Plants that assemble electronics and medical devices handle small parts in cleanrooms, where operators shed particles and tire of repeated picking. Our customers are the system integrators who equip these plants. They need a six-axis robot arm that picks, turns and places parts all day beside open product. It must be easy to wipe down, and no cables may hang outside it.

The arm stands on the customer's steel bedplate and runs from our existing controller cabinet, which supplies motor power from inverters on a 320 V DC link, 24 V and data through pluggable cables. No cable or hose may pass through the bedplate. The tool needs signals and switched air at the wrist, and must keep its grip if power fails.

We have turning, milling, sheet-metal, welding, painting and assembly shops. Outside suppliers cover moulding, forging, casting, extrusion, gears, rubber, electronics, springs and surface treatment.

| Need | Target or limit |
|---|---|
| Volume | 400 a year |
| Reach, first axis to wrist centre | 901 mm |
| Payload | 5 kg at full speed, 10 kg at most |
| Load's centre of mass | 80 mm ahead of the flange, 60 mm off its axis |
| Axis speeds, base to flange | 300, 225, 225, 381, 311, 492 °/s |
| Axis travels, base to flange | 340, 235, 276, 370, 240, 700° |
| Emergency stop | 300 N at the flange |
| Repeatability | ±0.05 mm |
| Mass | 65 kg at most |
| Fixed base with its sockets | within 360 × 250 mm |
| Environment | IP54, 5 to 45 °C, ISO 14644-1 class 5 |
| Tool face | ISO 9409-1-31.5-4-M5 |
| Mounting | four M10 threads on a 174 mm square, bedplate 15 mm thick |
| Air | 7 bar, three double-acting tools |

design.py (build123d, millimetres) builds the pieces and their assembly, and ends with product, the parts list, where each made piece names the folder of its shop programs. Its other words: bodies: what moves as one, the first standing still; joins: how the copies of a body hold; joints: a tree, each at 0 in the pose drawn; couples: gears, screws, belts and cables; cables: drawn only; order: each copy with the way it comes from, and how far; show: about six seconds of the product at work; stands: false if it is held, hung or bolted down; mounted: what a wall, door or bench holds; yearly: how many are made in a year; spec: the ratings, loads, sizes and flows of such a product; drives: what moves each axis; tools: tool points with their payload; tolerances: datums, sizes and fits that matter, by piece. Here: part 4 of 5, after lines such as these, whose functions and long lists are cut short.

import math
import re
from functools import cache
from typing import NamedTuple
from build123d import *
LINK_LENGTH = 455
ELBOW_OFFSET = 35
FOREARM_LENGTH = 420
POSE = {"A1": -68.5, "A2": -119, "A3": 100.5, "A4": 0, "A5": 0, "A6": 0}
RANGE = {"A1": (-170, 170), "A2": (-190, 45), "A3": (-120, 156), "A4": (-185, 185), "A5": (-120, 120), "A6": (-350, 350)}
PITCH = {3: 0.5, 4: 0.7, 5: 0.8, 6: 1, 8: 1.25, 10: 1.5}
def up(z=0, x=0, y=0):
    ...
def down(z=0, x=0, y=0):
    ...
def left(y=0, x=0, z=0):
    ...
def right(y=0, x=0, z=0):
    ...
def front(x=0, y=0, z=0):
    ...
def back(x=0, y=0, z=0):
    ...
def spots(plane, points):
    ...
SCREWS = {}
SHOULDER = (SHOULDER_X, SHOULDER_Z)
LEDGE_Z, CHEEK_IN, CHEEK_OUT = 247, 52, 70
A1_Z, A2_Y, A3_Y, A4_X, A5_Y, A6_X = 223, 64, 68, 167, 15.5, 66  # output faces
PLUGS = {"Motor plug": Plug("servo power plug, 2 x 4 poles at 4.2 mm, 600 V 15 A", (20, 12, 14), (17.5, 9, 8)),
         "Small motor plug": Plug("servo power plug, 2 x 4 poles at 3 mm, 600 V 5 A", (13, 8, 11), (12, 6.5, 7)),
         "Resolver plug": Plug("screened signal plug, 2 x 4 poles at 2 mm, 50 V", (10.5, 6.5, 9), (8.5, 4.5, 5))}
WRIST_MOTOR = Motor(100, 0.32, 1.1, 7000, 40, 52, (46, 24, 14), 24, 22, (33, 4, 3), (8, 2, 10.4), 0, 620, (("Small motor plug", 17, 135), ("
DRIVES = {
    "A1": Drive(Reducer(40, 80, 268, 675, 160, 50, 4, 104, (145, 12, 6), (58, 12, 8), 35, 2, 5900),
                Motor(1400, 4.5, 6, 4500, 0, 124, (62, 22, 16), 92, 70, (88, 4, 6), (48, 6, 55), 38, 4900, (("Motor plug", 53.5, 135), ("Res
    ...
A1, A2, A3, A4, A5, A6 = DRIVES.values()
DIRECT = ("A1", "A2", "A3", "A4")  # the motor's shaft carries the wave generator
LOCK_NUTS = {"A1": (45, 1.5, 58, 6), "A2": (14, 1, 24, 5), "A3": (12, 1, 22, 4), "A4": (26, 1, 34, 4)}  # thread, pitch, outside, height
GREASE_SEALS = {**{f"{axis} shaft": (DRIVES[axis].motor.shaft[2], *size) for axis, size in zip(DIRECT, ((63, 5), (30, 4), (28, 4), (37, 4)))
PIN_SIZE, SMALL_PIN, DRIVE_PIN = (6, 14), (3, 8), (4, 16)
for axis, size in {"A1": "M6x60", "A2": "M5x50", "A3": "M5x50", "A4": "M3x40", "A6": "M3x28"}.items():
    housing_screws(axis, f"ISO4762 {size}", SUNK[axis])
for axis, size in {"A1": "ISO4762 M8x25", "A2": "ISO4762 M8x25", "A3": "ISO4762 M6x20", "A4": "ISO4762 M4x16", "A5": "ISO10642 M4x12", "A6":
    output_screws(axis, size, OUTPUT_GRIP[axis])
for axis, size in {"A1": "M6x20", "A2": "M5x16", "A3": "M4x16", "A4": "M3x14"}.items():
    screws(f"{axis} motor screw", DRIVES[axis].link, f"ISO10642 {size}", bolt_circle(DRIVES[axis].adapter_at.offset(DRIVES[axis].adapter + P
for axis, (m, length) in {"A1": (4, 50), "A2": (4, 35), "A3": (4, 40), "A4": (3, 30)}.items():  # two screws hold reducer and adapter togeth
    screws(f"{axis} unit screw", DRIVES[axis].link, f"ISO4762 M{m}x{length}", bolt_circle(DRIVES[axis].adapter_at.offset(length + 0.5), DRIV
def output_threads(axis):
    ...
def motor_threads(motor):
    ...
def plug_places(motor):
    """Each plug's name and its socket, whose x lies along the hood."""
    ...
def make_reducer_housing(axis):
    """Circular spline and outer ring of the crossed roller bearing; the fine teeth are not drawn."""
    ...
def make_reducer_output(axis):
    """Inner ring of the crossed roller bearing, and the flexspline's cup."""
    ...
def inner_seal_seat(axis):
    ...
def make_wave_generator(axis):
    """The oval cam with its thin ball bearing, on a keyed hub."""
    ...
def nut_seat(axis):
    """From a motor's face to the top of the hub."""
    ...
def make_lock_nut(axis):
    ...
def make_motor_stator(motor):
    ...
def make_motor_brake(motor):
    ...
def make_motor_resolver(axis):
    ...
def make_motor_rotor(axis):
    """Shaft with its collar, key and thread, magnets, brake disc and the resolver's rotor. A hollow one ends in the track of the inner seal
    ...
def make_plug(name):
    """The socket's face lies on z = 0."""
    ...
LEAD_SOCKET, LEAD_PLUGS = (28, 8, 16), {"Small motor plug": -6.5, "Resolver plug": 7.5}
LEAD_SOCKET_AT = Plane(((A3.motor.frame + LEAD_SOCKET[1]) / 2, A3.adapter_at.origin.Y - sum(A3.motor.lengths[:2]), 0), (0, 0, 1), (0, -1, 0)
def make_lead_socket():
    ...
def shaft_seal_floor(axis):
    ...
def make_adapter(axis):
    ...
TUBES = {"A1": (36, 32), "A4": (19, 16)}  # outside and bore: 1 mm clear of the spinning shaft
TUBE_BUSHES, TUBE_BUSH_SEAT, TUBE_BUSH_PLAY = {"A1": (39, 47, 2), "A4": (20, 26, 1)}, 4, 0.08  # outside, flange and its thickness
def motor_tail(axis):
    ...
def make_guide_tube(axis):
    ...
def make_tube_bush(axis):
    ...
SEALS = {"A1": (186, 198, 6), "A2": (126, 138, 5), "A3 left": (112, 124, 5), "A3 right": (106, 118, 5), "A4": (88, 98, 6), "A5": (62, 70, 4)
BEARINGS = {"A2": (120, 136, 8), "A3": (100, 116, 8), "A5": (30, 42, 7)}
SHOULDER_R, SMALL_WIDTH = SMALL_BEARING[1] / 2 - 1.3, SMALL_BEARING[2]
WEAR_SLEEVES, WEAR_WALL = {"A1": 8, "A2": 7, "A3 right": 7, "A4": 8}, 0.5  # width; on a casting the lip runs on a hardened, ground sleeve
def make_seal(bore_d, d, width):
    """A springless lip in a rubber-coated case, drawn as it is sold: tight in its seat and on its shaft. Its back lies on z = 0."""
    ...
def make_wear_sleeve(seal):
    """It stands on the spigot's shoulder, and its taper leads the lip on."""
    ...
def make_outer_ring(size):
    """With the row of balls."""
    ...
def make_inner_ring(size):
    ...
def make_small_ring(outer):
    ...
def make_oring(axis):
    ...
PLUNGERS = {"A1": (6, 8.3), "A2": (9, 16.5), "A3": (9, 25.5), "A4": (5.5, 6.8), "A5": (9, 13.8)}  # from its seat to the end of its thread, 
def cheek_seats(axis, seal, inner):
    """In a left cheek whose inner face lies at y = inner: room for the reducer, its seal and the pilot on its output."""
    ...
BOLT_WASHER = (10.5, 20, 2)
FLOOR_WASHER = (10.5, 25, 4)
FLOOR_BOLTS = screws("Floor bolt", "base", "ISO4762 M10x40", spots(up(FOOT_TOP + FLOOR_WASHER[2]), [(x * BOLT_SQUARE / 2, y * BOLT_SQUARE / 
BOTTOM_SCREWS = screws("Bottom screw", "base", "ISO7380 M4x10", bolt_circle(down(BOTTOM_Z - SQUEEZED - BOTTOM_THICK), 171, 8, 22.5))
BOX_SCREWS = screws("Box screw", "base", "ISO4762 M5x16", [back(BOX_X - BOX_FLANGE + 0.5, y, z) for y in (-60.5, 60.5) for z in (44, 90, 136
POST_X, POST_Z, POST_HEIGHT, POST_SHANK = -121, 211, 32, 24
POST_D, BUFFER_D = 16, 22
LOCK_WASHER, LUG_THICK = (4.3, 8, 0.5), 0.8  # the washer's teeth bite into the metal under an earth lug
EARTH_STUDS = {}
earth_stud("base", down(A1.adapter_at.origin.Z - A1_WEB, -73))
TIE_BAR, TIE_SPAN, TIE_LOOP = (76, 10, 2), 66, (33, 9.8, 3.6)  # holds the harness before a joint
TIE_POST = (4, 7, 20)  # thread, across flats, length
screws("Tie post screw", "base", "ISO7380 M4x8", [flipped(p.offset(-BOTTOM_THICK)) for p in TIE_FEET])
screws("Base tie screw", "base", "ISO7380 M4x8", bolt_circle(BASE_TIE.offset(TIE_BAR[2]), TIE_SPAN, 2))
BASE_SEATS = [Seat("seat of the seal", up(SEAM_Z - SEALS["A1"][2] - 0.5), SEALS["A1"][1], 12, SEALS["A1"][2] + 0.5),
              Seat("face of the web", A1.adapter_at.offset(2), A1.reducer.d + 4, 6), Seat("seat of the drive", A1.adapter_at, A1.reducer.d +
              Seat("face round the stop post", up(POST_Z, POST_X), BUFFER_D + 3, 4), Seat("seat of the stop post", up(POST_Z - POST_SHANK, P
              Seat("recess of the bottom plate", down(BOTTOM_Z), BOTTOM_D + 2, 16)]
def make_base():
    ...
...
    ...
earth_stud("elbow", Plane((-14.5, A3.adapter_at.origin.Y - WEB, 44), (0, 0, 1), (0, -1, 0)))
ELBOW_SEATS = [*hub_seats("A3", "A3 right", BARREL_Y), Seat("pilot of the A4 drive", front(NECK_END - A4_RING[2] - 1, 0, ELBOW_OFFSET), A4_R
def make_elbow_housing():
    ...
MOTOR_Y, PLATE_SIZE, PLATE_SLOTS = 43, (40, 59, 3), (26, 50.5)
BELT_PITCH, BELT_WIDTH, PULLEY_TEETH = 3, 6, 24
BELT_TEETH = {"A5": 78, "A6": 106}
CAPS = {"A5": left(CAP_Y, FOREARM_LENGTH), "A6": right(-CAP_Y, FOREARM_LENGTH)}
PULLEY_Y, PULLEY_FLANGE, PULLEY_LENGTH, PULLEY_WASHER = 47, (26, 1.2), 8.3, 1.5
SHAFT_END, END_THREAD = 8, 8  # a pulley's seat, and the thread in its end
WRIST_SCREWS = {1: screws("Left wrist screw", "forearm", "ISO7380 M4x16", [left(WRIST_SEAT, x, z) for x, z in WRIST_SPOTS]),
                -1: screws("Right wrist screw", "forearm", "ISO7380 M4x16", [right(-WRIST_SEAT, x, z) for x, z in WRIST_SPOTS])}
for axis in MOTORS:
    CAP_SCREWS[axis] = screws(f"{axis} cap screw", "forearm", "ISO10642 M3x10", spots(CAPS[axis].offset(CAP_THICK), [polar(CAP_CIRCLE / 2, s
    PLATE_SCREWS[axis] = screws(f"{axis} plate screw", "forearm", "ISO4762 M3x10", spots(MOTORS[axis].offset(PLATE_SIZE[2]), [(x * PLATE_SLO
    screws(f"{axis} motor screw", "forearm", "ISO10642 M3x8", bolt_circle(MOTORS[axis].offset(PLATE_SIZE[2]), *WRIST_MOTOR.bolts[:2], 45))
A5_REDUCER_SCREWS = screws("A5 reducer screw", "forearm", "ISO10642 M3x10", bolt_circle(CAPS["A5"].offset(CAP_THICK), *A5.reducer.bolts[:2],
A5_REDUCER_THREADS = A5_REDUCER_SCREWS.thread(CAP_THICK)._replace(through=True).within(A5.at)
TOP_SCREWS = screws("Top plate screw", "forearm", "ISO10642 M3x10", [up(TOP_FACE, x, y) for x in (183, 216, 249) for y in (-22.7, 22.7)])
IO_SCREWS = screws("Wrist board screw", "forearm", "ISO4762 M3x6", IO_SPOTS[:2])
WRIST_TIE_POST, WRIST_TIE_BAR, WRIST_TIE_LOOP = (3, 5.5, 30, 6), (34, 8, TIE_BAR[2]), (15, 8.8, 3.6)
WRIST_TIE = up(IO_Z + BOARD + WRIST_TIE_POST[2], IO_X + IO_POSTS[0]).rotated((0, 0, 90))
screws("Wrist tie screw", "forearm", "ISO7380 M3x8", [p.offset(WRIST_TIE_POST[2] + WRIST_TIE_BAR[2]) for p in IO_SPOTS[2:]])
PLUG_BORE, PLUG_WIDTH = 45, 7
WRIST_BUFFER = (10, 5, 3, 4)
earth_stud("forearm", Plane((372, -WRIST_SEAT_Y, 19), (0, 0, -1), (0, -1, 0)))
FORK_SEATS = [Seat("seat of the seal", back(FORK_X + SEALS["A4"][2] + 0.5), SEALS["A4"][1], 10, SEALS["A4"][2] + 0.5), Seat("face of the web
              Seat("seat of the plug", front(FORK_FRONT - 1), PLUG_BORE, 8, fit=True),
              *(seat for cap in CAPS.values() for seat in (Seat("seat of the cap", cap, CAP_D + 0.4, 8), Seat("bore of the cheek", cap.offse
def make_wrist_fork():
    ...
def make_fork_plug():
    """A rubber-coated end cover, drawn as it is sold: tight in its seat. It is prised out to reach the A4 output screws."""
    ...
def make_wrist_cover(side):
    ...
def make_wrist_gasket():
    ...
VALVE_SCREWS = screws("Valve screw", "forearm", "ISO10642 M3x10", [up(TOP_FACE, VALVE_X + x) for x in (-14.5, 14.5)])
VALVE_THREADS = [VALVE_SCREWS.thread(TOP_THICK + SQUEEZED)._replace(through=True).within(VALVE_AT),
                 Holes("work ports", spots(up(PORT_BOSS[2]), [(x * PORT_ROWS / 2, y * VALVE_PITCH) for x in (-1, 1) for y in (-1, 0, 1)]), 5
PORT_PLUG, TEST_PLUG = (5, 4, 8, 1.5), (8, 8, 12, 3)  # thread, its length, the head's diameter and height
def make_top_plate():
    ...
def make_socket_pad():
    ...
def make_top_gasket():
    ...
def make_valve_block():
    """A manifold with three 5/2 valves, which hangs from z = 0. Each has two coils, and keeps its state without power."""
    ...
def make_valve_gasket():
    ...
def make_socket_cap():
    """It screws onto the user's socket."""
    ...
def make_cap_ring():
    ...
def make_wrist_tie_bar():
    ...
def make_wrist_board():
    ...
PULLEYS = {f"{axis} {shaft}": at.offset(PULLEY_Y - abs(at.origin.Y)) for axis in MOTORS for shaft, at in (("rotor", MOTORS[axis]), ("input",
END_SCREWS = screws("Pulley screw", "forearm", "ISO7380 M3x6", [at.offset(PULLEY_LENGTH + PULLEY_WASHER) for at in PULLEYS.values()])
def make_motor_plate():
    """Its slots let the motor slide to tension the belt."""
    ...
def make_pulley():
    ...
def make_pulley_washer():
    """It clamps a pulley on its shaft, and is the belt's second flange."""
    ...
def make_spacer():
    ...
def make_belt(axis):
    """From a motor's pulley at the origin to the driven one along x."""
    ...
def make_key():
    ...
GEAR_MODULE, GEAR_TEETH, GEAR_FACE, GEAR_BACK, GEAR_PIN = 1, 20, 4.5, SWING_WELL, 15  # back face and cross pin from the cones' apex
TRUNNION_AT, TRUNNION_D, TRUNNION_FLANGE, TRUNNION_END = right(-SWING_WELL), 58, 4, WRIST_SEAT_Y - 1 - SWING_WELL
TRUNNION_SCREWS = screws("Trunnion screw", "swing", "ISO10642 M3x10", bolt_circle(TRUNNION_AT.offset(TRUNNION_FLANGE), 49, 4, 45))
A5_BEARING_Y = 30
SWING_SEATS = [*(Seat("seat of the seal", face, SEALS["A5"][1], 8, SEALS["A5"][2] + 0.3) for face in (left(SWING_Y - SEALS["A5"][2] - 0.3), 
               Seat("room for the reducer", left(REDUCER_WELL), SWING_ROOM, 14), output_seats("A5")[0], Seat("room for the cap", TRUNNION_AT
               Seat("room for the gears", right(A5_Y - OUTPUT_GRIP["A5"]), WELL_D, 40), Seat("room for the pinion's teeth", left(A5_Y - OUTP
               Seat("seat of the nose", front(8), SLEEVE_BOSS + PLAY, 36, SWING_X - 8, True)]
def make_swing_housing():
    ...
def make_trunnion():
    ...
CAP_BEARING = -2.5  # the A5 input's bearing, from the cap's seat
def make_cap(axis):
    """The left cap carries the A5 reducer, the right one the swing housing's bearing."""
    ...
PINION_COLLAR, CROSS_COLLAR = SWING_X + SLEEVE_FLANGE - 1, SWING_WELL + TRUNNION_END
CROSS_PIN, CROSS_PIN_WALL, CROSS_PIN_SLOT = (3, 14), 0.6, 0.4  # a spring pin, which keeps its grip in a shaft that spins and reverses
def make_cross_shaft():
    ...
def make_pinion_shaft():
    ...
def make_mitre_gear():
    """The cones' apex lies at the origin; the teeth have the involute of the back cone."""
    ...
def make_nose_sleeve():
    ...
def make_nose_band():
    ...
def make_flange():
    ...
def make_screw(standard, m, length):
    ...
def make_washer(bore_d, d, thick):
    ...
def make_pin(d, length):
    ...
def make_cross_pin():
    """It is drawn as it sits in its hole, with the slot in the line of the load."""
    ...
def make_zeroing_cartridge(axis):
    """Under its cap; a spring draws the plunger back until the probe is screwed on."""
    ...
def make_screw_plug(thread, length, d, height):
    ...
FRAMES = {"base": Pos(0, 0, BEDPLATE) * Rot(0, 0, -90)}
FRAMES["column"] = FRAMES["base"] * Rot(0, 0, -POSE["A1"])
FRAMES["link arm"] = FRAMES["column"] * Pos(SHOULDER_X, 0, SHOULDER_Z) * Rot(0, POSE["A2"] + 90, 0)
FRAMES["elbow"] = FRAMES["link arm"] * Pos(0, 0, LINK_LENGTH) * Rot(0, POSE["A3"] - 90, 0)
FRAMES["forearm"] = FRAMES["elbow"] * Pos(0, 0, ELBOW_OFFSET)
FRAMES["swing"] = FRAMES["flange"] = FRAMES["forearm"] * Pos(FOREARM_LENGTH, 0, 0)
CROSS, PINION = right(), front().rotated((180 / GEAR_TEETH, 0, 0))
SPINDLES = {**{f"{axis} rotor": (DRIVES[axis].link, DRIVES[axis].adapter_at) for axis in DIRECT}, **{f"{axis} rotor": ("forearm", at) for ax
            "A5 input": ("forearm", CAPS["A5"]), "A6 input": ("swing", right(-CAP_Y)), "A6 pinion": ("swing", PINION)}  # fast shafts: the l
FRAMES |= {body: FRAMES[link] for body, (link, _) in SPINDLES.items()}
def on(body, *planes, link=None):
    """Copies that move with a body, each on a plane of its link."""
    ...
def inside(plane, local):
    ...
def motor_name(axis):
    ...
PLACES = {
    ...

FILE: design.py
    "A1 seal": on("base", BASE_SEATS[0].floor), "A2 seal": on("column", cheek_seats("A2", "A2", CHEEK_IN)[0].floor) + on("link arm", LINK_SEATS[1].floor),
    "A3 left seal": on("link arm", cheek_seats("A3", "A3 left", BOSS_Y)[0].floor), "A3 right seal": on("elbow", ELBOW_SEATS[1].floor), "A4 seal": on("forearm", FORK_SEATS[0].floor),
    "A5 seal": on("swing", SWING_SEATS[0].floor, SWING_SEATS[1].floor),
    "A2 outer ring": on("link arm", LINK_SEATS[2].floor), "A2 inner ring": on("column", LINK_SEATS[2].floor, link="link arm"),
    "A3 outer ring": on("elbow", ELBOW_SEATS[2].floor), "A3 inner ring": on("link arm", ELBOW_SEATS[2].floor, link="elbow"),
    "A5 outer ring": on("forearm", right(-A5_BEARING_Y), link="swing"), "A5 inner ring": on("swing", right(-A5_BEARING_Y)),
    **{name: on(s.link, *s.places) for name, s in SCREWS.items()},
    "Pulley screw": [copy for body, at in zip(PULLEYS, END_SCREWS.places) for copy in on(body, at, link="forearm")],
}
SMALL_BEARINGS = [("A5 input", CAPS["A5"].offset(CAP_BEARING)), ("A6 input", TRUNNION_AT), ("A6 input", TRUNNION_AT.offset(TRUNNION_END - SMALL_WIDTH)),
                  ("A6 pinion", front(GEAR_BACK)), ("A6 pinion", front(PINION_COLLAR - SMALL_WIDTH)), ("A5 input", A5.at.offset(A5.reducer.floor))]
PLACES["Small outer ring"] = [copy for shaft, at in SMALL_BEARINGS[:-1] for copy in on(SPINDLES[shaft][0], at)] + on("swing", SMALL_BEARINGS[-1][1], link="forearm")
PLACES["Small inner ring"] = [copy for shaft, at in SMALL_BEARINGS for copy in on(shaft, at)]
WAVE_BODY = {**{axis: f"{axis} rotor" for axis in DIRECT}, "A5": "A5 input", "A6": "A6 pinion"}
MOTOR_PLUGS = {}
for axis, drive in DRIVES.items():
    link, motor_at = SPINDLES[f"{axis} rotor"]
    PLACES |= {f"{axis} reducer housing": on(drive.link, drive.at), f"{axis} reducer output": on(drive.driven, drive.output_at),
               f"{axis} wave generator": on(WAVE_BODY[axis], PINION.offset(A6_X) if axis == "A6" else drive.at), f"{axis} O-ring": on(drive.link, drive.at.offset(0.39 * drive.reducer.cord - drive.reducer.length))}
    for part, body in (("stator", link), ("brake", link), ("resolver", link), ("rotor", f"{axis} rotor")):
        PLACES.setdefault(f"{motor_name(axis)} {part}", []).extend(on(body, motor_at))
    sockets = [(link, name, inside(motor_at, place)) for name, place in plug_places(drive.motor)]
    for body, name, place in sockets or [("elbow", name, spots(LEAD_SOCKET_AT, [(x, 0)])[0]) for name, x in LEAD_PLUGS.items()]:
        PLACES.setdefault(name, []).extend(on(body, place))
        MOTOR_PLUGS.setdefault(axis, []).append(f"{name}-{len(PLACES[name])}")
    if axis in DIRECT:
        PLACES |= {f"{axis} adapter": on(link, motor_at), f"{axis} shaft seal": on(link, motor_at.offset(shaft_seal_floor(axis))), f"{axis} lock nut": on(f"{axis} rotor", motor_at.offset(nut_seat(axis)))}
    if axis in TUBES:
        PLACES |= {f"{axis} guide tube": on(drive.driven, drive.output_at), f"{axis} tube bush": on(link, motor_tail(axis)),
                   f"{axis} inner seal": on(drive.driven, inside(drive.output_at, inner_seal_seat(axis).floor))}


def placed(name, piece):
    return [location * piece for _, location in PLACES[name]]


def screwed(name):
    return placed(name, make_screw(*SCREWS[name][2:5]))


if __name__ == "__main__":
    assembly = Compound(children=[
        *placed("Base", make_base()),  # Base
        *placed("Bottom gasket", make_bottom_gasket()),  # Bottom gasket
        *placed("Bottom plate", make_bottom_plate()),  # Bottom plate
        *placed("Rating plate", make_rating_plate()),  # Rating plate
        *placed("Stop post", make_stop_post()),  # Stop post
        *placed("Stop buffer", make_stop_buffer()),  # Stop buffer
        *placed("Floor washer", make_washer(*FLOOR_WASHER)),  # Floor washer
        *placed("Washer", make_washer(*BOLT_WASHER)),  # Washer
        *placed("Connector box", make_connector_box()),  # Connector box
        *placed("Box gasket", make_box_gasket()),  # Box gasket
        *placed("Panel gasket", make_panel_gasket()),  # Panel gasket
        *placed("Interface plate", make_interface_plate()),  # Interface plate
        *placed("Motor connector", make_motor_connector()),  # Motor connector
        *placed("Data socket", make_socket(SOCKETS["X31"][0])),  # Data socket
        *placed("Data socket nut", make_panel_nut(SOCKETS["X31"][0])),  # Data socket nut
        *placed("Probe socket", make_socket(12)),  # Probe socket
        *placed("Signal socket", make_socket(12)),  # Signal socket
        *placed("User socket", make_socket(12)),  # User socket
        *placed("Air inlet", make_socket(12, passage=4)),  # Air inlet
        *placed("Socket nut", make_panel_nut(12)),  # Socket nut
        *placed("Lock washer", make_washer(*LOCK_WASHER)),  # Lock washer
        *placed("Earth lug", make_earth_lug(True)),  # Earth lug
        *placed("Flat earth lug", make_earth_lug(False)),  # Flat earth lug
        *placed("Earth nut", make_nut(*EARTH_NUT)),  # Earth nut
        *placed("Tie post", make_standoff(*TIE_POST)),  # Tie post
        *placed("Standoff", make_standoff(*STANDOFF)),  # Standoff
        *placed("Resolver board", make_resolver_board()),  # Resolver board
        *placed("A1 zeroing cartridge", make_zeroing_cartridge("A1")),  # A1 zeroing cartridge
        *placed("A2 zeroing cartridge", make_zeroing_cartridge("A2")),  # A2 zeroing cartridge
        *placed("A3 zeroing cartridge", make_zeroing_cartridge("A3")),  # A3 zeroing cartridge
        *placed("A4 zeroing cartridge", make_zeroing_cartridge("A4")),  # A4 zeroing cartridge
        *placed("A5 zeroing cartridge", make_zeroing_cartridge("A5")),  # A5 zeroing cartridge
        *placed("Elbow buffer", make_buffer(*ELBOW_BUFFER)),  # Elbow buffer
        *placed("Wrist buffer", make_buffer(*WRIST_BUFFER)),  # Wrist buffer
        *placed("Test plug", make_screw_plug(*TEST_PLUG)),  # Test plug
        *placed("Step seal", make_step_seal()),  # Step seal
        *placed("Column", make_column()),  # Column
        *placed("Lid gasket", make_lid_gasket()),  # Lid gasket
        *placed("Column lid", make_column_lid()),  # Column lid
        *placed("Stop pad", make_stop_pad()),  # Stop pad
        *placed("Column cheek", make_column_cheek()),  # Column cheek
        *placed("Dowel pin", make_pin(*PIN_SIZE)),  # Dowel pin
        *placed("Left shoulder cover", make_shoulder_cover(1)),  # Left shoulder cover
        *placed("Right shoulder cover", make_shoulder_cover(-1)),  # Right shoulder cover
        *placed("Shoulder gasket", make_shoulder_gasket()),  # Shoulder gasket
        *placed("Cheek gasket", make_cheek_gasket()),  # Cheek gasket
        *placed("Link arm", make_link_arm()),  # Link arm
        *placed("Link cheek", make_link_cheek()),  # Link cheek
        *placed("Left elbow cover", make_elbow_cover(1)),  # Left elbow cover
        *placed("Right elbow cover", make_elbow_cover(-1)),  # Right elbow cover
        *placed("Elbow gasket", make_elbow_gasket()),  # Elbow gasket
        *placed("Elbow housing", make_elbow_housing()),  # Elbow housing
        *placed("Wrist fork", make_wrist_fork()),  # Wrist fork
        *placed("Fork plug", make_fork_plug()),  # Fork plug
        *placed("Left wrist cover", make_wrist_cover(1)),  # Left wrist cover
        *placed("Right wrist cover", make_wrist_cover(-1)),  # Right wrist cover
        *placed("Wrist gasket", make_wrist_gasket()),  # Wrist gasket
        *placed("Top gasket", make_top_gasket()),  # Top gasket
        *placed("Top plate", make_top_plate()),  # Top plate
        *placed("Socket pad", make_socket_pad()),  # Socket pad
        *placed("Valve gasket", make_valve_gasket()),  # Valve gasket
        *placed("Valve block", make_valve_block()),  # Valve block
        *placed("Port plug", make_screw_plug(*PORT_PLUG)),  # Port plug
        *placed("Wrist board", make_wrist_board()),  # Wrist board
        *placed("Socket cap", make_socket_cap()),  # Socket cap
        *placed("Cap ring", make_cap_ring()),  # Cap ring
        *placed("Exhaust filter", make_socket(8, 6, 3)),  # Exhaust filter
        *placed("Exhaust nut", make_panel_nut(8)),  # Exhaust nut
        *placed("Motor plate", make_motor_plate()),  # Motor plate
        *placed("A5 cap", make_cap("A5")),  # A5 cap
        *placed("A6 cap", make_cap("A6")),  # A6 cap
        *placed("Spacer", make_spacer()),  # Spacer
        *placed("Pulley", make_pulley()),  # Pulley
        *placed("Pulley washer", make_pulley_washer()),  # Pulley washer
        *placed("A5 belt", make_belt("A5")),  # A5 belt
        *placed("A6 belt", make_belt("A6")),  # A6 belt
        *placed("Swing housing", make_swing_housing()),  # Swing housing
        *placed("Trunnion", make_trunnion()),  # Trunnion
        *placed("Nose sleeve", make_nose_sleeve()),  # Nose sleeve
        *placed("Nose band", make_nose_band()),  # Nose band
        *placed("Cross shaft", make_cross_shaft()),  # Cross shaft
        *placed("Pinion shaft", make_pinion_shaft()),  # Pinion shaft
        *placed("Mitre gear", make_mitre_gear()),  # Mitre gear
        *placed("Cross pin", make_cross_pin()),  # Cross pin
        *placed("Key", make_key()),  # Key
        *placed("Tie bar", make_tie_bar()),  # Tie bar
        *placed("Cable tie", make_cable_tie(*TIE_LOOP)),  # Cable tie
        *placed("A2 cable tie", make_motor_tie("A2")),  # A2 cable tie
        *placed("A3 cable tie", make_motor_tie("A3")),  # A3 cable tie
        *placed("Wrist tie post", make_standoff(*WRIST_TIE_POST)),  # Wrist tie post
        *placed("Wrist tie bar", make_wrist_tie_bar()),  # Wrist tie bar
        *placed("Wrist cable tie", make_cable_tie(*WRIST_TIE_LOOP)),  # Wrist cable tie
        *placed("Flange", make_flange()),  # Flange
        *placed("Flange pin", make_pin(*SMALL_PIN)),  # Flange pin
        *placed("Wrist pin", make_pin(*SMALL_PIN)),  # Wrist pin
        *placed("Output pin", make_pin(*PIN_SIZE)),  # Output pin
        *placed("Drive pin", make_pin(*DRIVE_PIN)),  # Drive pin
        *placed("A1 seal", make_seal(*SEALS["A1"])),  # A1 seal
        *placed("A2 seal", make_seal(*SEALS["A2"])),  # A2 seal
        *placed("A3 left seal", make_seal(*SEALS["A3 left"])),  # A3 left seal
        *placed("A3 right seal", make_seal(*SEALS["A3 right"])),  # A3 right seal
        *placed("A4 seal", make_seal(*SEALS["A4"])),  # A4 seal
        *placed("A5 seal", make_seal(*SEALS["A5"])),  # A5 seal
        *placed("A1 wear sleeve", make_wear_sleeve("A1")),  # A1 wear sleeve
        *placed("A2 wear sleeve", make_wear_sleeve("A2")),  # A2 wear sleeve
        *placed("A3 wear sleeve", make_wear_sleeve("A3 right")),  # A3 wear sleeve
        *placed("A4 wear sleeve", make_wear_sleeve("A4")),  # A4 wear sleeve
        *placed("A2 outer ring", make_outer_ring(BEARINGS["A2"])),  # A2 outer ring
        *placed("A2 inner ring", make_inner_ring(BEARINGS["A2"])),  # A2 inner ring
        *placed("A3 outer ring", make_outer_ring(BEARINGS["A3"])),  # A3 outer ring
        *placed("A3 inner ring", make_inner_ring(BEARINGS["A3"])),  # A3 inner ring
        *placed("A5 outer ring", make_outer_ring(BEARINGS["A5"])),  # A5 outer ring
        *placed("A5 inner ring", make_inner_ring(BEARINGS["A5"])),  # A5 inner ring
        *placed("Small outer ring", make_small_ring(True)),  # Small outer ring
        *placed("Small inner ring", make_small_ring(False)),  # Small inner ring
        *placed("A1 reducer housing", make_reducer_housing("A1")),  # A1 reducer housing
        *placed("A1 reducer output", make_reducer_output("A1")),  # A1 reducer output
        *placed("A1 wave generator", make_wave_generator("A1")),  # A1 wave generator
        *placed("A1 O-ring", make_oring("A1")),  # A1 O-ring
        *placed("A1 stator", make_motor_stator(A1.motor)),  # A1 stator
        *placed("A1 brake", make_motor_brake(A1.motor)),  # A1 brake
        *placed("A1 resolver", make_motor_resolver("A1")),  # A1 resolver
        *placed("A1 rotor", make_motor_rotor("A1")),  # A1 rotor
        *placed("A1 adapter", make_adapter("A1")),  # A1 adapter
        *placed("A1 shaft seal", make_seal(*GREASE_SEALS["A1 shaft"])),  # A1 shaft seal
        *placed("A1 lock nut", make_lock_nut("A1")),  # A1 lock nut
        *placed("A1 guide tube", make_guide_tube("A1")),  # A1 guide tube
        *placed("A1 tube bush", make_tube_bush("A1")),  # A1 tube bush
        *placed("A1 inner seal", make_seal(*GREASE_SEALS["A1 inner"])),  # A1 inner seal
        *placed("A2 reducer housing", make_reducer_housing("A2")),  # A2 reducer housing
        *placed("A2 reducer output", make_reducer_output("A2")),  # A2 reducer output
        *placed("A2 wave generator", make_wave_generator("A2")),  # A2 wave generator
        *placed("A2 O-ring", make_oring("A2")),  # A2 O-ring
        *placed("A2 stator", make_motor_stator(A2.motor)),  # A2 stator
        *placed("A2 brake", make_motor_brake(A2.motor)),  # A2 brake
        *placed("A2 resolver", make_motor_resolver("A2")),  # A2 resolver
        *placed("A2 rotor", make_motor_rotor("A2")),  # A2 rotor
        *placed("A2 adapter", make_adapter("A2")),  # A2 adapter
        *placed("A2 shaft seal", make_seal(*GREASE_SEALS["A2 shaft"])),  # A2 shaft seal
        *placed("A2 lock nut", make_lock_nut("A2")),  # A2 lock nut
        *placed("A3 reducer housing", make_reducer_housing("A3")),  # A3 reducer housing
        *placed("A3 reducer output", make_reducer_output("A3")),  # A3 reducer output
        *placed("A3 wave generator", make_wave_generator("A3")),  # A3 wave generator
        *placed("A3 O-ring", make_oring("A3")),  # A3 O-ring
        *placed("A3 stator", make_motor_stator(A3.motor)),  # A3 stator
        *placed("A3 brake", make_motor_brake(A3.motor)),  # A3 brake
        *placed("A3 resolver", make_motor_resolver("A3")),  # A3 resolver
        *placed("A3 rotor", make_motor_rotor("A3")),  # A3 rotor
        *placed("A3 adapter", make_adapter("A3")),  # A3 adapter
        *placed("A3 shaft seal", make_seal(*GREASE_SEALS["A3 shaft"])),  # A3 shaft seal
        *placed("A3 lock nut", make_lock_nut("A3")),  # A3 lock nut
        *placed("A4 reducer housing", make_reducer_housing("A4")),  # A4 reducer housing
        *placed("A4 reducer output", make_reducer_output("A4")),  # A4 reducer output
        *placed("A4 wave generator", make_wave_generator("A4")),  # A4 wave generator
        *placed("A4 O-ring", make_oring("A4")),  # A4 O-ring
        *placed("A4 stator", make_motor_stator(A4.motor)),  # A4 stator
        *placed("A4 brake", make_motor_brake(A4.motor)),  # A4 brake
        *placed("A4 resolver", make_motor_resolver("A4")),  # A4 resolver
        *placed("A4 rotor", make_motor_rotor("A4")),  # A4 rotor
        *placed("A4 adapter", make_adapter("A4")),  # A4 adapter
        *placed("A4 shaft seal", make_seal(*GREASE_SEALS["A4 shaft"])),  # A4 shaft seal
        *placed("A4 lock nut", make_lock_nut("A4")),  # A4 lock nut
        *placed("A4 guide tube", make_guide_tube("A4")),  # A4 guide tube
        *placed("A4 tube bush", make_tube_bush("A4")),  # A4 tube bush
        *placed("A4 inner seal", make_seal(*GREASE_SEALS["A4 inner"])),  # A4 inner seal
        *placed("A5 reducer housing", make_reducer_housing("A5")),  # A5 reducer housing
        *placed("A5 reducer output", make_reducer_output("A5")),  # A5 reducer output
        *placed("A5 wave generator", make_wave_generator("A5")),  # A5 wave generator
        *placed("A5 O-ring", make_oring("A5")),  # A5 O-ring
        *placed("Wrist stator", make_motor_stator(WRIST_MOTOR)),  # Wrist stator
        *placed("Wrist brake", make_motor_brake(WRIST_MOTOR)),  # Wrist brake
        *placed("Wrist resolver", make_motor_resolver("A5")),  # Wrist resolver
        *placed("Wrist rotor", make_motor_rotor("A5")),  # Wrist rotor
        *placed("A6 reducer housing", make_reducer_housing("A6")),  # A6 reducer housing
        *placed("A6 reducer output", make_reducer_output("A6")),  # A6 reducer output
        *placed("A6 wave generator", make_wave_generator("A6")),  # A6 wave generator
        *placed("A6 O-ring", make_oring("A6")),  # A6 O-ring
        *placed("Motor plug", make_plug("Motor plug")),  # Motor plug
        *placed("Small motor plug", make_plug("Small motor plug")),  # Small motor plug
        *placed("Resolver plug", make_plug("Resolver plug")),  # Resolver plug
        *placed("Lead socket", make_lead_socket()),  # Lead socket
        *screwed("A1 reducer screw"),  # A1 reducer screw
        *screwed("A2 reducer screw"),  # A2 reducer screw
        *screwed("A3 reducer screw"),  # A3 reducer screw
        *screwed("A4 reducer screw"),  # A4 reducer screw
        *screwed("A6 reducer screw"),  # A6 reducer screw
        *screwed("A1 output screw"),  # A1 output screw
        *screwed("A2 output screw"),  # A2 output screw
        *screwed("A3 output screw"),  # A3 output screw
        *screwed("A4 output screw"),  # A4 output screw
        *screwed("A5 output screw"),  # A5 output screw
        *screwed("A6 output screw"),  # A6 output screw
        *screwed("A1 motor screw"),  # A1 motor screw
        *screwed("A2 motor screw"),  # A2 motor screw
        *screwed("A3 motor screw"),  # A3 motor screw
        *screwed("A4 motor screw"),  # A4 motor screw
        *screwed("A1 unit screw"),  # A1 unit screw
        *screwed("A2 unit screw"),  # A2 unit screw
        *screwed("A3 unit screw"),  # A3 unit screw
        *screwed("A4 unit screw"),  # A4 unit screw
        *screwed("Floor bolt"),  # Floor bolt
        *screwed("Bottom screw"),  # Bottom screw
        *screwed("Box screw"),  # Box screw
        *screwed("Tie post screw"),  # Tie post screw
        *screwed("Base tie screw"),  # Base tie screw
        *screwed("Panel screw"),  # Panel screw
        *screwed("Motor connector screw"),  # Motor connector screw
        *screwed("Standoff screw"),  # Standoff screw
        *screwed("Resolver board screw"),  # Resolver board screw
        *screwed("Earth screw"),  # Earth screw
        *screwed("Base earth screw"),  # Base earth screw
        *screwed("Column earth screw"),  # Column earth screw
        *screwed("Link arm earth screw"),  # Link arm earth screw
        *screwed("Elbow earth screw"),  # Elbow earth screw
        *screwed("Forearm earth screw"),  # Forearm earth screw
        *screwed("Lid screw"),  # Lid screw
        *screwed("Column cheek screw"),  # Column cheek screw
        *screwed("Left shoulder screw"),  # Left shoulder screw
        *screwed("Right shoulder screw"),  # Right shoulder screw
        *screwed("Column tie screw"),  # Column tie screw
        *screwed("Link cheek screw"),  # Link cheek screw
        *screwed("Left elbow screw"),  # Left elbow screw
        *screwed("Right elbow screw"),  # Right elbow screw
        *screwed("Link tie screw"),  # Link tie screw
        *screwed("Left wrist screw"),  # Left wrist screw
        *screwed("Right wrist screw"),  # Right wrist screw
        *screwed("A5 cap screw"),  # A5 cap screw
        *screwed("A5 plate screw"),  # A5 plate screw
        *screwed("A5 motor screw"),  # A5 motor screw
        *screwed("A6 cap screw"),  # A6 cap screw
        *screwed("A6 plate screw"),  # A6 plate screw
        *screwed("A6 motor screw"),  # A6 motor screw
        *screwed("A5 reducer screw"),  # A5 reducer screw
        *screwed("Top plate screw"),  # Top plate screw
        *screwed("Wrist board screw"),  # Wrist board screw
        *screwed("Wrist tie screw"),  # Wrist tie screw
        *screwed("Valve screw"),  # Valve screw
        *screwed("Pulley screw"),  # Pulley screw
        *screwed("Trunnion screw"),  # Trunnion screw
    ])


# ---------------------------------------------------------------- what is made and what is bought
WHITE = "#f4f5f7 paint"
MADE = {
    ("aluminium A356", WHITE): ["Base", "Connector box", "Column", "Column cheek", "Left shoulder cover", "Right shoulder cover", "Link arm", "Link cheek", "Left elbow cover", "Right elbow cover",
                                "Elbow housing", "Wrist fork", "Left wrist cover", "Right wrist cover", "Swing housing"],
    ("aluminium 6061-T6", "aluminium"): ["A1 adapter", "A2 adapter", "A3 adapter", "A4 adapter", "A5 cap", "A6 cap", "Pulley", "A1 guide tube", "A4 guide tube"],
    ("aluminium 6061-T6", "black paint"): ["Nose band"],
    ("aluminium 5052-H32", WHITE): ["Bottom plate", "Column lid", "Top plate"],
    ("aluminium 5052-H32", "aluminium"): ["Interface plate", "Motor plate"],
    ("aluminium 5052-H32", "#6d7680 paint"): ["Rating plate"],
    ("alloy steel 42CrMo4", "blackened steel"): ["Trunnion", "Cross shaft", "Pinion shaft"],
    ("structural steel S355", "nickel"): ["Stop post"],
    ("stainless steel 303", "stainless steel"): ["Nose sleeve", "Flange", "Spacer"],
    ("stainless steel 304", "stainless steel"): ["Pulley washer", "Tie bar", "Wrist tie bar"],
    ("rubber EPDM", "black rubber"): ["Socket pad"],
    ("rubber EPDM", "light grey rubber"): ["Bottom gasket", "Box gasket", "Panel gasket", "Lid gasket", "Shoulder gasket", "Cheek gasket", "Elbow gasket", "Wrist gasket", "Top gasket", "Valve gasket", "Step seal", "Stop pad"],
    ("FR4", "green"): ["Resolver board", "Wrist board"],
}


def tapped(*table):
    return [{"male": False, "d": h.d, "pitch": h.pitch or PITCH[h.d], "from": list(p.origin), "to": list(p.offset(-h.depth).origin)} for h in table for p in h.places]


def thread(male, d, pitch, z0, z1):
    return [{"male": male, "d": d, "pitch": pitch, "from": [0, 0, z0], "to": [0, 0, z1]}]


def bought(name, material="steel", finish="steel", **more):
    return {"bought": name, "material": material, "finish": finish, **more}


PIECES = {name: {"folder": re.sub(r"\W", "_", name.lower()), "material": material, "finish": finish} for (material, finish), names in MADE.items() for name in names}
# Each screw is set with a threadlocker that also seals its hole, and the metal joint faces with flange sealant; no join names these
PIECES |= {name: {"bought": f"{s.standard} M{s.m}x{s.length}", "finish": "blackened steel" if re.match(r"A\d|Column cheek|Trunnion", name) else "stainless steel"} for name, s in SCREWS.items()}
# A seal's lip is PTFE and its case steel under the rubber
PIECES |= {f"{name} seal": bought("springless shaft seal {} x {} x {}, PTFE lip in an FKM case".format(*size), "rubber FKM", "light grey rubber") for name, size in SEALS.items()}
PIECES |= {f"{name} seal": bought("springless shaft seal {} x {} x {}, FKM".format(*size), "rubber FKM", "black rubber") for name, size in GREASE_SEALS.items()}
PIECES |= {f"{name[:2]} wear sleeve": bought(f"shaft wear sleeve {SEALS[name][0] - 2 * WEAR_WALL:g} x {SEALS[name][0]} x {width}, hardened and ground, 50 HRC, Ra 0.3", "stainless steel 420", "stainless steel")
           for name, width in WEAR_SLEEVES.items()}
PIECES |= {f"{axis} lock nut": bought(f"self-locking slotted shaft nut M{d} x {pitch}", threads=thread(False, d, pitch, 0, height)) for axis, (d, pitch, _, height) in LOCK_NUTS.items()}
PIECES |= {f"{axis} tube bush": bought(f"flanged polymer plain bush {DRIVES[axis].reducer.bore} x {d} x {TUBE_BUSH_SEAT + thick}", "acetal (POM)", "dark grey plastic") for axis, (d, _, thick) in TUBE_BUSHES.items()}
PIECES |= {name: bought(f"{plug.title}, polarised, with angled hood, cable clamp and latch", "PA6", "black plastic") for name, plug in PLUGS.items()}
PIECES |= {name: bought(f"polyurethane stop buffer {d} x {height} with M{m} stud", "rubber", "light grey rubber", threads=thread(True, m, PITCH[m], 0, -length))
           for name, (d, height, m, length) in (("Elbow buffer", ELBOW_BUFFER), ("Wrist buffer", WRIST_BUFFER))}
PIECES |= {f"{name} {ring} ring": bought("thin-section ball bearing {} x {} x {}".format(*size)) for name, size in BEARINGS.items() for ring in ("outer", "inner")}
PIECES |= {f"{axis} belt": bought(f"timing belt HTD {teeth * BELT_PITCH}-3M-{BELT_WIDTH}", "rubber", "black rubber") for axis, teeth in BELT_TEETH.items()}
# Sockets, fittings and port plugs are sold with a seal under the collar, which is not drawn
PIECES |= {
    "Small outer ring": bought("BEARING 688-2RS C3"), "Small inner ring": bought("BEARING 688-2RS C3"), "Washer": {"bought": "ISO7089 M10", "finish": "blackened steel"},
    **{name: {"bought": "ISO2338 {}x{}".format(*size)} for name, size in (("Dowel pin", PIN_SIZE), ("Output pin", PIN_SIZE), ("Drive pin", DRIVE_PIN), ("Wrist pin", SMALL_PIN), ("Flange pin", SMALL_PIN))},
    "Cross pin": bought("slotted spring pin ISO 8752 {} x {}, heavy duty, 6.32 kN".format(*CROSS_PIN), "spring steel", "blackened steel"),
    "Key": bought("parallel key DIN 6885 A 2 x 2 x 6"), "Mitre gear": bought("mitre gear, module 1, 20 teeth, hardened and lapped, with a pin hole in its hub"),
    "Stop buffer": bought(f"polyurethane hollow buffer {BUFFER_D} x {POST_D} x {POST_HEIGHT - 2}", "rubber", "light grey rubber"),
    "Fork plug": bought(f"rubber-coated end cover {PLUG_BORE} x {PLUG_WIDTH}", "rubber NBR", "light grey rubber"),
    **{f"{axis} zeroing cartridge": bought(f"zeroing gauge cartridge M8 x {length} with cap", "stainless steel", "stainless steel", threads=thread(True, 8, PITCH[8], 0, -screwed_in)) for axis, (screwed_in, length) in PLUNGERS.items()},
    "Test plug": bought("screw plug DIN 908 M8 x 1", "stainless steel", "stainless steel", threads=thread(True, 8, 1, 0, -TEST_PLUG[1])),
    "Port plug": bought("blanking screw M5", "brass", "nickel", threads=thread(True, 5, PITCH[5], 0, -PORT_PLUG[1])),
    "Motor connector": bought("bulkhead motor connector, 42 poles and earth, 500 V 16 A", "aluminium", "grey paint", grams=120),
    "Data socket": bought("round data socket M20, 12 poles", "brass", "nickel", threads=thread(True, 20, 1, 0, -SOCKET_BACK)),
    "Data socket nut": bought("panel nut M20 x 1", "brass", "nickel", threads=thread(False, 20, 1, 0, 3)),

    # The probe's socket leads straight to the resolver board's 3.3 V, and is keyed so that the wrist rail's 24 V plug can't go into it.
    "Probe socket": bought("round socket M12, B-coded, 5 poles", "brass", "nickel", threads=thread(True, 12, 1, 0, -SOCKET_BACK)),
    "Signal socket": bought("round socket M12, A-coded, 8 poles", "brass", "nickel", threads=thread(True, 12, 1, 0, -SOCKET_BACK)),
    "User socket": bought("round socket M12, 12 poles", "brass", "black plastic", threads=thread(True, 12, 1, 0, -SOCKET_BACK) + thread(True, 12, 1, 3, 13)),
    "Floor washer": bought("heavy washer DIN 7349, 10.5 x 25 x 4", finish="blackened steel"),
    **{name: bought(f"cable tie {band} mm", "PA6", "white plastic") for name, band in (("Cable tie", TIE_LOOP[2]), ("Wrist cable tie", WRIST_TIE_LOOP[2]), ("A2 cable tie", MOTOR_TIE_BAND), ("A3 cable tie", MOTOR_TIE_BAND))},
    "Air inlet": bought("bulkhead push-in fitting M12 for 4 mm tube", "brass", "nickel", threads=thread(True, 12, 1, 0, -SOCKET_BACK)),
    "Socket nut": bought("panel nut M12 x 1", "brass", "nickel", threads=thread(False, 12, 1, 0, 3)),
    "Exhaust filter": bought("bulkhead exhaust filter M8 for 3 mm tube", "brass", "black plastic", threads=thread(True, 8, 1, 0, -SOCKET_BACK)),
    "Exhaust nut": bought("panel nut M8 x 1", "brass", "nickel", threads=thread(False, 8, 1, 0, 3)),
    "Socket cap": bought("M12 field plug with coding ring", "PA6", "black plastic", threads=thread(False, 12, 1, 4, 14)), "Cap ring": bought("M12 field plug with coding ring", "PA6", "#f07818 plastic"),
    "Earth lug": bought("bent ring terminal M4, for two cores of 1.5 mm2", "copper", "tin"), "Flat earth lug": bought("ring terminal M4, 1.5 mm2", "copper", "tin"),
    "Lock washer": bought("toothed lock washer DIN 6798 A 4.3"), "Earth nut": {"bought": "ISO4032 M4", "finish": "stainless steel"},
    **{name: bought(f"hexagon standoff M{size[0]} x {size[2]}", "brass", "nickel", threads=tapped(standoff_threads(*size))) for name, size in (("Standoff", STANDOFF), ("Tie post", TIE_POST))},
    "Valve block": bought("manifold with three bistable 5/2 solenoid valves, six coils 24 V 1 W, 7 bar", "aluminium", "aluminium", grams=110, threads=tapped(*VALVE_THREADS)),
    "Wrist tie post": bought(f"hexagon standoff M3 x {WRIST_TIE_POST[2]} with stud", "brass", "nickel", threads=tapped(standoff_threads(*WRIST_TIE_POST)) + thread(True, 3, PITCH[3], 0, -WRIST_TIE_POST[3])),
    "Lead socket": bought("cable socket for a power and a resolver plug, 600 V 5 A", "PA6", "black plastic"),
}
for axis, drive in DRIVES.items():
    unit, motor = drive.reducer, drive.motor
    gear = f"strain wave reducer size {unit.size}, {unit.ratio}:1, with sealed crossed roller bearing"
    servo = f"AC servomotor {motor.watts} W {motor.torque} Nm {motor.amps} A, to {motor.rpm} rpm, with 24 V brake, resolver and thermal protector"
    if axis in DIRECT:
        d, pitch, _, height = LOCK_NUTS[axis]
        shaft_thread = thread(True, d, pitch, nut_seat(axis) - 0.5, nut_seat(axis) + height + 0.5)
    else:
        shaft_thread = thread(False, 3, PITCH[3], PULLEY_Y - MOTOR_Y + SHAFT_END, PULLEY_Y - MOTOR_Y + SHAFT_END - END_THREAD)
    PIECES |= {f"{axis} reducer housing": bought(gear, grams=round(0.68 * unit.grams), threads=tapped(*[A5_REDUCER_THREADS] * (axis == "A5"))),
               f"{axis} reducer output": bought(gear, grams=round(0.22 * unit.grams), threads=tapped(output_threads(axis))),
               f"{axis} wave generator": bought(gear, grams=round(0.1 * unit.grams), threads=thread(False, 3, PITCH[3], A5_Y - PULLEY_Y - SHAFT_END, A5_Y - PULLEY_Y - SHAFT_END + END_THREAD) * (axis == "A5")),
               f"{axis} O-ring": bought(f"O-ring NBR {unit.oring:g} x {unit.cord:g}", "rubber NBR", "black rubber"),
               f"{motor_name(axis)} stator": bought(servo, finish="black paint", grams=round(0.55 * motor.grams), threads=tapped(motor_threads(motor))),
               f"{motor_name(axis)} brake": bought(servo, finish="dark grey paint", grams=round(0.22 * motor.grams)),
               f"{motor_name(axis)} resolver": bought(servo, "aluminium", "black paint"),
               f"{motor_name(axis)} rotor": bought(servo, grams=round(0.22 * motor.grams), threads=shaft_thread)}


def copies(*names):
    """The copies of these pieces; a name that ends in numbers, such as Washer-1,2, gives only those."""
    found = []
    for name in names:
        piece, numbers = re.fullmatch(r"(.+?)(?:-([\d,]+))?", name).groups()
        found += [f"{piece}-{k}" for k in (numbers.split(",") if numbers else range(1, len(PLACES[piece]) + 1))]
    return found


def plane_of(copy):
    piece, number = copy.rsplit("-", 1)
    return Plane(PLACES[piece][int(number) - 1][1])


def world(link, plane):
    return Plane(FRAMES[link] * plane.location)


def motor_parts(axis):
    return copies(*(f"{motor_name(axis)} {part}-{2 if axis == 'A6' else 1}" for part in ("stator", "brake", "resolver", "rotor")))


def reducer_parts(axis):
    return copies(f"{axis} reducer housing", f"{axis} reducer output", f"{axis} wave generator")


JOINS = [[a, b, how] for how, rows in {
    "press": [("A1 seal", "Base"), ("A2 seal-1", "Column"), ("A2 seal-2", "Link arm"), ("A3 left seal", "Link arm"), ("A3 right seal", "Elbow housing"), ("A4 seal", "Wrist fork"), ("A5 seal", "Swing housing"),
              ("A1 wear sleeve", "Column"), ("A2 wear sleeve", "Column cheek"), ("A3 wear sleeve", "Link cheek"), ("A4 wear sleeve", "Elbow housing"),
              ("A2 outer ring", "Link arm"), ("A3 outer ring", "Elbow housing"), ("A5 inner ring", "Trunnion"),
              ("Small inner ring-1,6", "A5 wave generator"), ("Small inner ring-2,3", "Cross shaft"), ("Small inner ring-4,5", "Pinion shaft"),
              ("Dowel pin-1,2", "Column"), ("Dowel pin-3,4", "Link arm"), ("Cross pin-1", "Cross shaft"), ("Cross pin-2", "Pinion shaft"),
              ("Output pin-1,2", "Column"), ("Output pin-3", "Link arm"), ("Wrist pin-1", "Wrist fork"), ("Wrist pin-2", "Swing housing"), ("Flange pin", "Flange"),
              *((name, f"{axis} adapter") for axis in DIRECT for name in (f"{axis} shaft seal", f"Drive pin-{axis[1]}")),
              *((f"{axis} {name}", f"{axis} {seat}") for axis in TUBES for name, seat in (("guide tube", "reducer output"), ("inner seal", "reducer output"), ("tube bush", "resolver"))),
              ("Stop post", "Base"), ("Stop buffer", "Stop post"), ("Fork plug", "Wrist fork"),
              *((plug, "Lead socket" if axis == "A4" else motor_parts(axis)[1]) for axis in DRIVES for plug in MOTOR_PLUGS[axis])],  # the motor plugs are pushed in and latch
    "tie": [*((f"Cable tie-{k}", f"Tie bar-{k}") for k in (1, 2, 3)), ("Wrist cable tie", "Wrist tie bar"), ("A2 cable tie", "A2 brake"), ("A3 cable tie", "A3 brake"), ("A3 cable tie", "Lead socket")],
    "glue": [("Rating plate", "Base"), ("Stop pad", "Column"), ("Step seal", "Link arm"), ("Nose band", "A6 reducer housing"), ("A6 wave generator", "Pinion shaft")],
}.items() for first, second in rows for a in copies(first) for b in copies(second)]

# ---------------------------------------------------------------- axes and gearing
AXES = {"A1": ("base", "column", down()), "A2": ("column", "link arm", left(0, *SHOULDER)), "A3": ("link arm", "elbow", left(0, 0, LINK_LENGTH)),
        "A4": ("elbow", "forearm", back(A4_X, 0, ELBOW_OFFSET)), "A5": ("forearm", "swing", left(0, FOREARM_LENGTH)), "A6": ("swing", "flange", back(A6_X))}


def hinge(name, link, moves, plane, **more):
    return {"name": name, "type": "hinge", "on": link, "moves": moves, "at": list(world(link, plane).origin), "axis": list(world(link, plane).z_dir), **more}


# The ranges are the controller's limits. Just beyond them A1 meets its post, A2 its pads, and A3 and A5 their buffers.
# A1 to A5 are zeroed by a probe on their cartridges, and A6 by its mark.
JOINTS = [hinge(axis, *AXES[axis], range=[end - POSE[axis] for end in RANGE[axis]]) for axis in AXES] + [hinge(body, link, body, plane) for body, (link, plane) in SPINDLES.items()]


def reduction(axis):
    """The flexspline turns against the wave generator, both seen from the reducer's housing."""
    along = {j["name"]: Vector(j["axis"]) for j in JOINTS}
    return DRIVES[axis].reducer.ratio * round(along[axis].dot(along[WAVE_BODY[axis]])) * (-1 if DRIVES[axis].link == AXES[axis][0] else 1)


COUPLES = [*({"follows": WAVE_BODY[axis], "drive": axis, "ratio": reduction(axis), "between": [f"{axis} wave generator-1", f"{axis} reducer output-1"], "unit": True} for axis in DRIVES),
           {"follows": "A5 rotor", "drive": "A5 input", "between": ["Pulley-1", "Pulley-2"], "belt": "A5 belt-1"},
           {"follows": "A6 input", "drive": "A6 pinion", "ratio": -1, "between": ["Mitre gear-1", "Mitre gear-2"]},
           # The A6 motor must also turn by the angle of A5, since its belt drives a shaft on that axis
           {"follows": "A6 rotor", "drive": "A6 input", "between": ["Pulley-3", "Pulley-4"], "belt": "A6 belt-1"}]


# ---------------------------------------------------------------- order of assembly
def put(*names, way=1, travel=60):
    """A step. way: along or against the first copy's own z, or a link and a direction in it."""
    found = list(names) if names[0][0] == "@" else copies(*names)
    side = plane_of(found[0]).z_dir * way if way in (1, -1) else world(way[0], way[1]()).z_dir
    return {"put": found, "from": list(side), "travel": travel}


def group(name, first, *steps):
    return {"group": name, "steps": [{"put": copies(*first)}, *steps]}


def drive_groups(axis):
    """A drive is built on its motor, and comes apart again from the reducer's end."""
    hollow, along = axis in TUBES, (DRIVES[axis].link, lambda: DRIVES[axis].at)
    return [group(f"{axis} flange", [f"{axis} adapter"], put(f"{axis} shaft seal"), put(f"Drive pin-{axis[1]}")),
            group(f"{axis} reducer", reducer_parts(axis)[:2], *([put(f"{axis} inner seal")] if hollow else []), put(f"{axis} O-ring", way=-1)),
            group(f"{axis} drive", motor_parts(axis), put(f"@{axis} flange", way=along), put(f"{axis} motor screw"), put(f"{axis} wave generator"), put(f"{axis} lock nut"),
                  put(f"@{axis} reducer", way=along, travel=80), put(f"{axis} unit screw"), *([put(f"{axis} guide tube", way=-1, travel=180), put(f"{axis} tube bush", way=-1)] if hollow else []))]


def earth(link):
    k = 2 + list(EARTH_STUDS).index(link)
    return [put(f"Lock washer-{k}", travel=150), put("Flat earth lug" if link == "forearm" else f"Earth lug-{k}", travel=150), put(f"{link.capitalize()} earth screw", travel=150)]


def tied(*names):
    return {"put": copies(*names), "in_place": "tied"}


def ring_pair(which):
    return f"Small outer ring-{which}", f"Small inner ring-{which}"


def covers(link, name, *gaskets):
    return [step for word, side, sheet in zip(("Left", "Right"), (left, right), copies(*gaskets))
            for step in (put(sheet, way=(link, side)), put(f"{word} {name} cover", way=(link, side)), put(f"{word} {name} screw"))]


def wrist_motor(axis, k):
    return [group(f"{axis} motor", motor_parts(axis), put(f"Motor plate-{k}"), put(f"{axis} motor screw")), put(f"@{axis} motor", way=("forearm", left if k == 1 else right), travel=130), put(f"{axis} plate screw")]


def belt_drive(axis, k):
    pulleys = f"-{2 * k - 1},{2 * k}"
    return [put("Pulley" + pulleys), put(f"{axis} belt"), put("Pulley washer" + pulleys), put("Pulley screw" + pulleys)]


# The harness is drawn in from the base with its crimped contacts bare, and the plugs' housings go on at each motor. It is laid in each hub before the right cheek closes it,
# and the wrist's lines are threaded through the A4 drive as that goes into the neck. The steps list its lugs, plugs and ties. The floor bolts go in on site, last of all
ORDER = [
    {"put": ["Base-1"]}, put("Stop post"), put("Stop buffer"), put("Floor washer", travel=220), put("Floor bolt", travel=240), *earth("base"),
    *drive_groups("A1"), put("@A1 drive", way=("base", up), travel=200), put("A1 reducer screw", travel=80), put("A1 seal"), put(*MOTOR_PLUGS["A1"], travel=100),
    group("bottom", ["Bottom plate"], put("Tie post"), put("Tie post screw"), put("Tie bar-3"), put("Base tie screw"), tied("Cable tie-3")), put("Bottom gasket"), put("@bottom", way=("base", down)), put("Bottom screw"),
    group("column", ["Column"], put("A1 wear sleeve"), put("Output pin-1"), put("Output pin-2", travel=30), put("A2 seal-1"), put("Dowel pin-1,2"), put("Stop pad-1"), put("Stop pad-2"), put("A2 zeroing cartridge")),
    put("@column", way=("base", up)), put("A1 output screw", travel=280), put("A1 zeroing cartridge"), put("Lid gasket"), put("Column lid"), put("Lid screw"),
    *drive_groups("A2"),
    group("link arm", ["Link arm"], *earth("link arm"), put("@A2 drive", way=("link arm", left), travel=180), put("A2 reducer screw", travel=80), put("A2 outer ring", "A2 inner ring", travel=70), put("A2 seal-2"),
          put("A3 left seal"), put("Output pin-3"), put("Dowel pin-3,4"), put("A3 zeroing cartridge"), put("Elbow buffer-1"), put("Elbow buffer-2"), put("Step seal", way=("link arm", right))),
    put("@link arm", way=("column", right), travel=200), put("A2 output screw"), tied("A2 cable tie"),
    group("column cheek", ["Column cheek"], put("A2 wear sleeve")), put("@column cheek", way=("column", right), travel=80), put("Column cheek screw"),
    put(*MOTOR_PLUGS["A2"]), *earth("column"), put("Tie bar-1"), put("Column tie screw"), tied("Cable tie-1"),
    *drive_groups("A3"), *drive_groups("A4"),
    group("elbow", ["Elbow housing"], put("A4 wear sleeve"), *earth("elbow"), put("@A4 drive", way=("elbow", front), travel=120), put("A4 reducer screw"),
          put("@A3 drive", way=("elbow", left), travel=170), put("A3 reducer screw", travel=70), put("A3 outer ring", "A3 inner ring", travel=70), put("A3 right seal"), put("Test plug"),
          put("Lead socket"), tied("A3 cable tie")),
    put("@elbow", way=("link arm", right), travel=170), put("A3 output screw"),
    group("link cheek", ["Link cheek"], put("A3 wear sleeve")), put("@link cheek", way=("link arm", right), travel=80), put("Washer"), put("Link cheek screw"),
    put(*MOTOR_PLUGS["A3"], *MOTOR_PLUGS["A4"]), put("Tie bar-2"), put("Link tie screw"), tied("Cable tie-2"),
    group("fork", ["Wrist fork"], put("Wrist pin-1", travel=90), put("A4 seal"), put("Wrist buffer-1"), put("Wrist buffer-2")), put("@fork", way=("forearm", front), travel=90),
    put("A4 output screw", travel=320), put("Fork plug", travel=120), put("A4 zeroing cartridge"),
    group("swing", ["Swing housing"], put("Wrist pin-2"), put("A5 seal-1"), put("A5 seal-2")), put("@swing", way=("forearm", front), travel=100),
    group("A5 input", ["A5 wave generator"], put(*ring_pair(6)), put(*ring_pair(1))),
    group("A5 gear", reducer_parts("A5")[:2], put("@A5 input", way=("forearm", left)), put("A5 O-ring", way=-1), put("A5 cap"), put("A5 reducer screw"), put("Spacer"), put("Key-3", travel=10)),
    put("@A5 gear", way=("forearm", left)), put("A5 cap screw"), put("A5 output screw", travel=90), put("A5 zeroing cartridge"),
    group("cross shaft", ["Cross shaft"], put(*ring_pair(3), way=-1), put("Key-1")),
    group("trunnion", ["Trunnion"], put("A5 outer ring", "A5 inner ring"), put("@cross shaft", way=("swing", right)), put(*ring_pair(2), way=-1), put("Mitre gear-1", way=-1), put("Cross pin-1")),
    put("@trunnion", way=("swing", right), travel=70), put("Trunnion screw"), put("A6 cap"), put("A6 cap screw"),
    group("pinion shaft", ["Pinion shaft"], put(*ring_pair(5), way=-1), put("Key-2", travel=10), put("A6 wave generator")),
    group("nose", ["Nose sleeve"], put("@pinion shaft", way=("swing", front)), put(*ring_pair(4), way=-1), put("Mitre gear-2", way=-1), put("Cross pin-2"), put("A6 O-ring"), put(*reducer_parts("A6")[:2])),
    put("@nose", way=("swing", front), travel=70), put("A6 reducer screw"), put("Nose band"),
    group("flange", ["Flange"], put("Flange pin")), put("@flange", way=("flange", front)), put("A6 output screw"),
    *wrist_motor("A5", 1), *wrist_motor("A6", 2), put(*MOTOR_PLUGS["A5"]), put(*MOTOR_PLUGS["A6"]), *earth("forearm"), *belt_drive("A5", 1), *belt_drive("A6", 2),
    put("Wrist board", travel=110), put("Wrist board screw", travel=110), put("Wrist tie post", travel=110), put("Wrist tie bar", travel=80), put("Wrist tie screw", travel=80), tied("Wrist cable tie"),
    group("top plate", ["Top plate"], put("Valve gasket", way=-1), put("Valve block", way=-1), put("Valve screw"), put("Port plug"), put("Socket pad"), put("User socket"), put("Socket nut-4"),
          put("Exhaust filter"), put("Exhaust nut"), put("Socket cap", "Cap ring")),
    put("Top gasket"), put("@top plate", way=("forearm", up)), put("Top plate screw"),
    group("panel", ["Interface plate"], put("Motor connector"), put("Motor connector screw"), put("Data socket", "Probe socket", "Signal socket", "Air inlet"), put("Data socket nut", "Socket nut-1,2,3"), put("Standoff"), put("Standoff screw"),
          put("Earth screw"), put("Lock washer-1"), put("Earth lug-1"), put("Earth nut")),
    group("box", ["Connector box"], put("Panel gasket", way=("base", back)), put("@panel", way=("base", back)), put("Panel screw"), put("Resolver board"), put("Resolver board screw")),
    put("Box gasket"), put("@box", way=("base", back)), put("Box screw", travel=80),
    *covers("forearm", "wrist", "Wrist gasket"), *covers("link arm", "elbow", "Elbow gasket"), *covers("column", "shoulder", "Shoulder gasket", "Cheek gasket"), put("Rating plate", way=("base", left)),
]

# ---------------------------------------------------------------- harness
# The controller stands in its own cabinet, with the mains switch and the fuses of each rail; its cables end at the interface plate.
# Motor rail: 320 V DC link, one inverter an axis in the controller, through X30. The inverters' peak currents are 15 A on A1 and A2, 8 A on A3 (4 x 0.75 mm2), 5 A on A4 and 3.3 A on A5 and A6
#   (4 x 0.25 mm2), earth included. With a pair for the brake and one for the thermal protector, these are thin-walled single cores in a sleeve, drawn as one cable
#   The cores lie loose in their sleeves, and take the twist of A1 and of A4 over the whole length from one tie to the next.
# Earth: a wire of 1.5 mm2 runs from the earth contact of X30 from lug to lug: interface plate, base, column, link arm, elbow and forearm. The covers are bonded by their screws, whose seats stay bare.
# Brake rail: 24 V, 2.5 A, from the controller's safe brake outputs, through X30. The stop button and the guard, on two channels there, cut the inverters and this rail, so that the brakes close.
# Logic rail: 24 V, 0.5 A, through X31 to the resolver board, which excites the six resolvers with 7 V rms and reads each through three twisted pairs in a screen, and reads the zeroing probe on X32.
# Wrist rail: 24 V, 2 A, and the field bus, through XPN1 to the wrist board, which drives the six valve coils and gives the user's socket 24 V, six inputs and two short-circuit-proof outputs of 0.5 A.
# Air, 7 bar, goes from the inlet by a hose to the manifold, through each valve to one of its two work ports, and from the other by a hose to the exhaust filter.
LANE, ROW = 5.1, 2.3  # the cables lie in two rows, power beside signal, with the earth wire between them
LANES = {"A2": 2.5, "A4": 1.5, "wrist": 0.5, "A5": -0.5, "A6": -1.5, "A3": -2.5, "earth": 0, "base earth": -1}
X, Y, Z = Vector(1, 0, 0), Vector(0, 1, 0), Vector(0, 0, 1)
A2_TIE, A3_TIE = ((0, MOTOR_TIES[axis][0] + 4, DRIVES[axis].motor.frame / 2 + lift) for axis, lift in (("A2", 4.8), ("A3", 4.2)))
TRUNK = {  # link, point, heading, the way that the lanes count, and the lane that lies on the point
    "base": ("base", (-62, 0, 36.1), X, Y, 0), "base tie": ("base", (-26, 0, 36.1), X, Y, 0), "A1 in": ("base", (0, 0, 60), Z, Y, 0), "A1": ("base", (0, 0, 150), Z, -X, 0),
    "A1 out": ("column", (0, 0, 239), Z, -X, 0), "column": ("column", (-1, -25, 264), -Y, -X, 0), "window": ("column", (-1, -51, 264), -Y, -X, 0),
    "cheek": ("column", (-1, -77, 290), Z, -X, 0), "column tie": ("column", (-1, -77, 314), Z, -X, 0),
    # a wide loop round the A2 motor's tail, which is still slack with the link arm laid back
    "A2 low": ("column", (35, -84, 351), X, Z, 0), "A2 front": ("column", (70, -84, 398), Z, -X, 0), "A2 high": ("link arm", (44, -88, 15), 4 * Z - 2 * X - Y, -2 * X - Z, 0),
    "A2 dive": ("link arm", (3, -73, 46), 7 * Y - 3 * X, -7 * X - 3 * Y, -0.5), "A2 tie": ("link arm", A2_TIE, Y, -X, -0.5), "hub": ("link arm", (0, -38, A2_TIE[2]), Y, -X, -0.5), "beam": ("link arm", (0, -14, 69), Z, -X, -0.5), "waist": ("link arm", (-14, -14, 215), Z, -X, -0.5),
    "link window": ("link arm", (-14, -48, 278), 5 * Z - 4 * Y, -X, -0.5), "tunnel": ("link arm", (-14, -64, 318), Z, -X, -0.5), "well": ("link arm", (-14, -65.5, 356), Z, -X, -0.5),
    "link tie": ("link arm", (-13, -75, 386), Z, -X, -0.5),
    # and one that floats over the back of the A3 motor
    "A3 low": ("link arm", (-35, -87, 430), 5 * Z - 3 * X, -5 * X - 3 * Z, 0), "A3 high": ("elbow", (-32, -87, 23), 5 * Z + 4 * X, 4 * Z - 5 * X, 0),
    "A3 tie": ("elbow", A3_TIE, Y, X, -0.5), "barrel": ("elbow", (0, -41, A3_TIE[2]), Y, X, -0.5), "neck": ("elbow", (30, -8, 35.5), 2 * X + Y, X - 2 * Y, -0.5), "A4 in": ("elbow", (58, -0.4, ELBOW_OFFSET), X, -Y, -0.5),
    "A4 out": ("forearm", (176, 0, 0), X, -Y, -0.5), "wrist tie": ("forearm", (WRIST_TIE.origin.X, 0, 0), X, -Y, -0.5)}
LEAVES = {"A2": "A2 front", "A3": "link tie", "A4": "A3 high", "A5": "wrist tie", "A6": "wrist tie", "wrist": "wrist tie"}
PANEL_BACK, BOARD_PLUG = PANEL_FACE + SOCKET_BACK, 7
RESOLVER_PLUGS = {axis: (y, z) for axis, (z, y) in zip(("A3", "A5", "A2", "A6", "A1", "A4"), ((z, y) for z in (-26.5, 26.5) for y in (-18, 0, 18)))}  # on the board
IO_PLUGS = {"bus": (29.3, -5), "valves": (-29, -6), "user": (-22.5, 3)}


def station(link, point, heading):
    return [link, list((FRAMES[link] * Pos(point)).position), list(world(link, Plane((0, 0, 0), z_dir=heading)).z_dir)]


def in_trunk(branch, row, first="base", last=None):
    names = list(TRUNK)
    run = names[names.index(first):names.index(last or LEAVES[branch]) + 1] if branch in LANES else []
    return [station(link, Vector(point) + across.normalized() * (LANES[branch] - middle) * LANE + heading.cross(across).normalized() * row * ROW, heading)
            for link, point, heading, across, middle in map(TRUNK.get, run)]
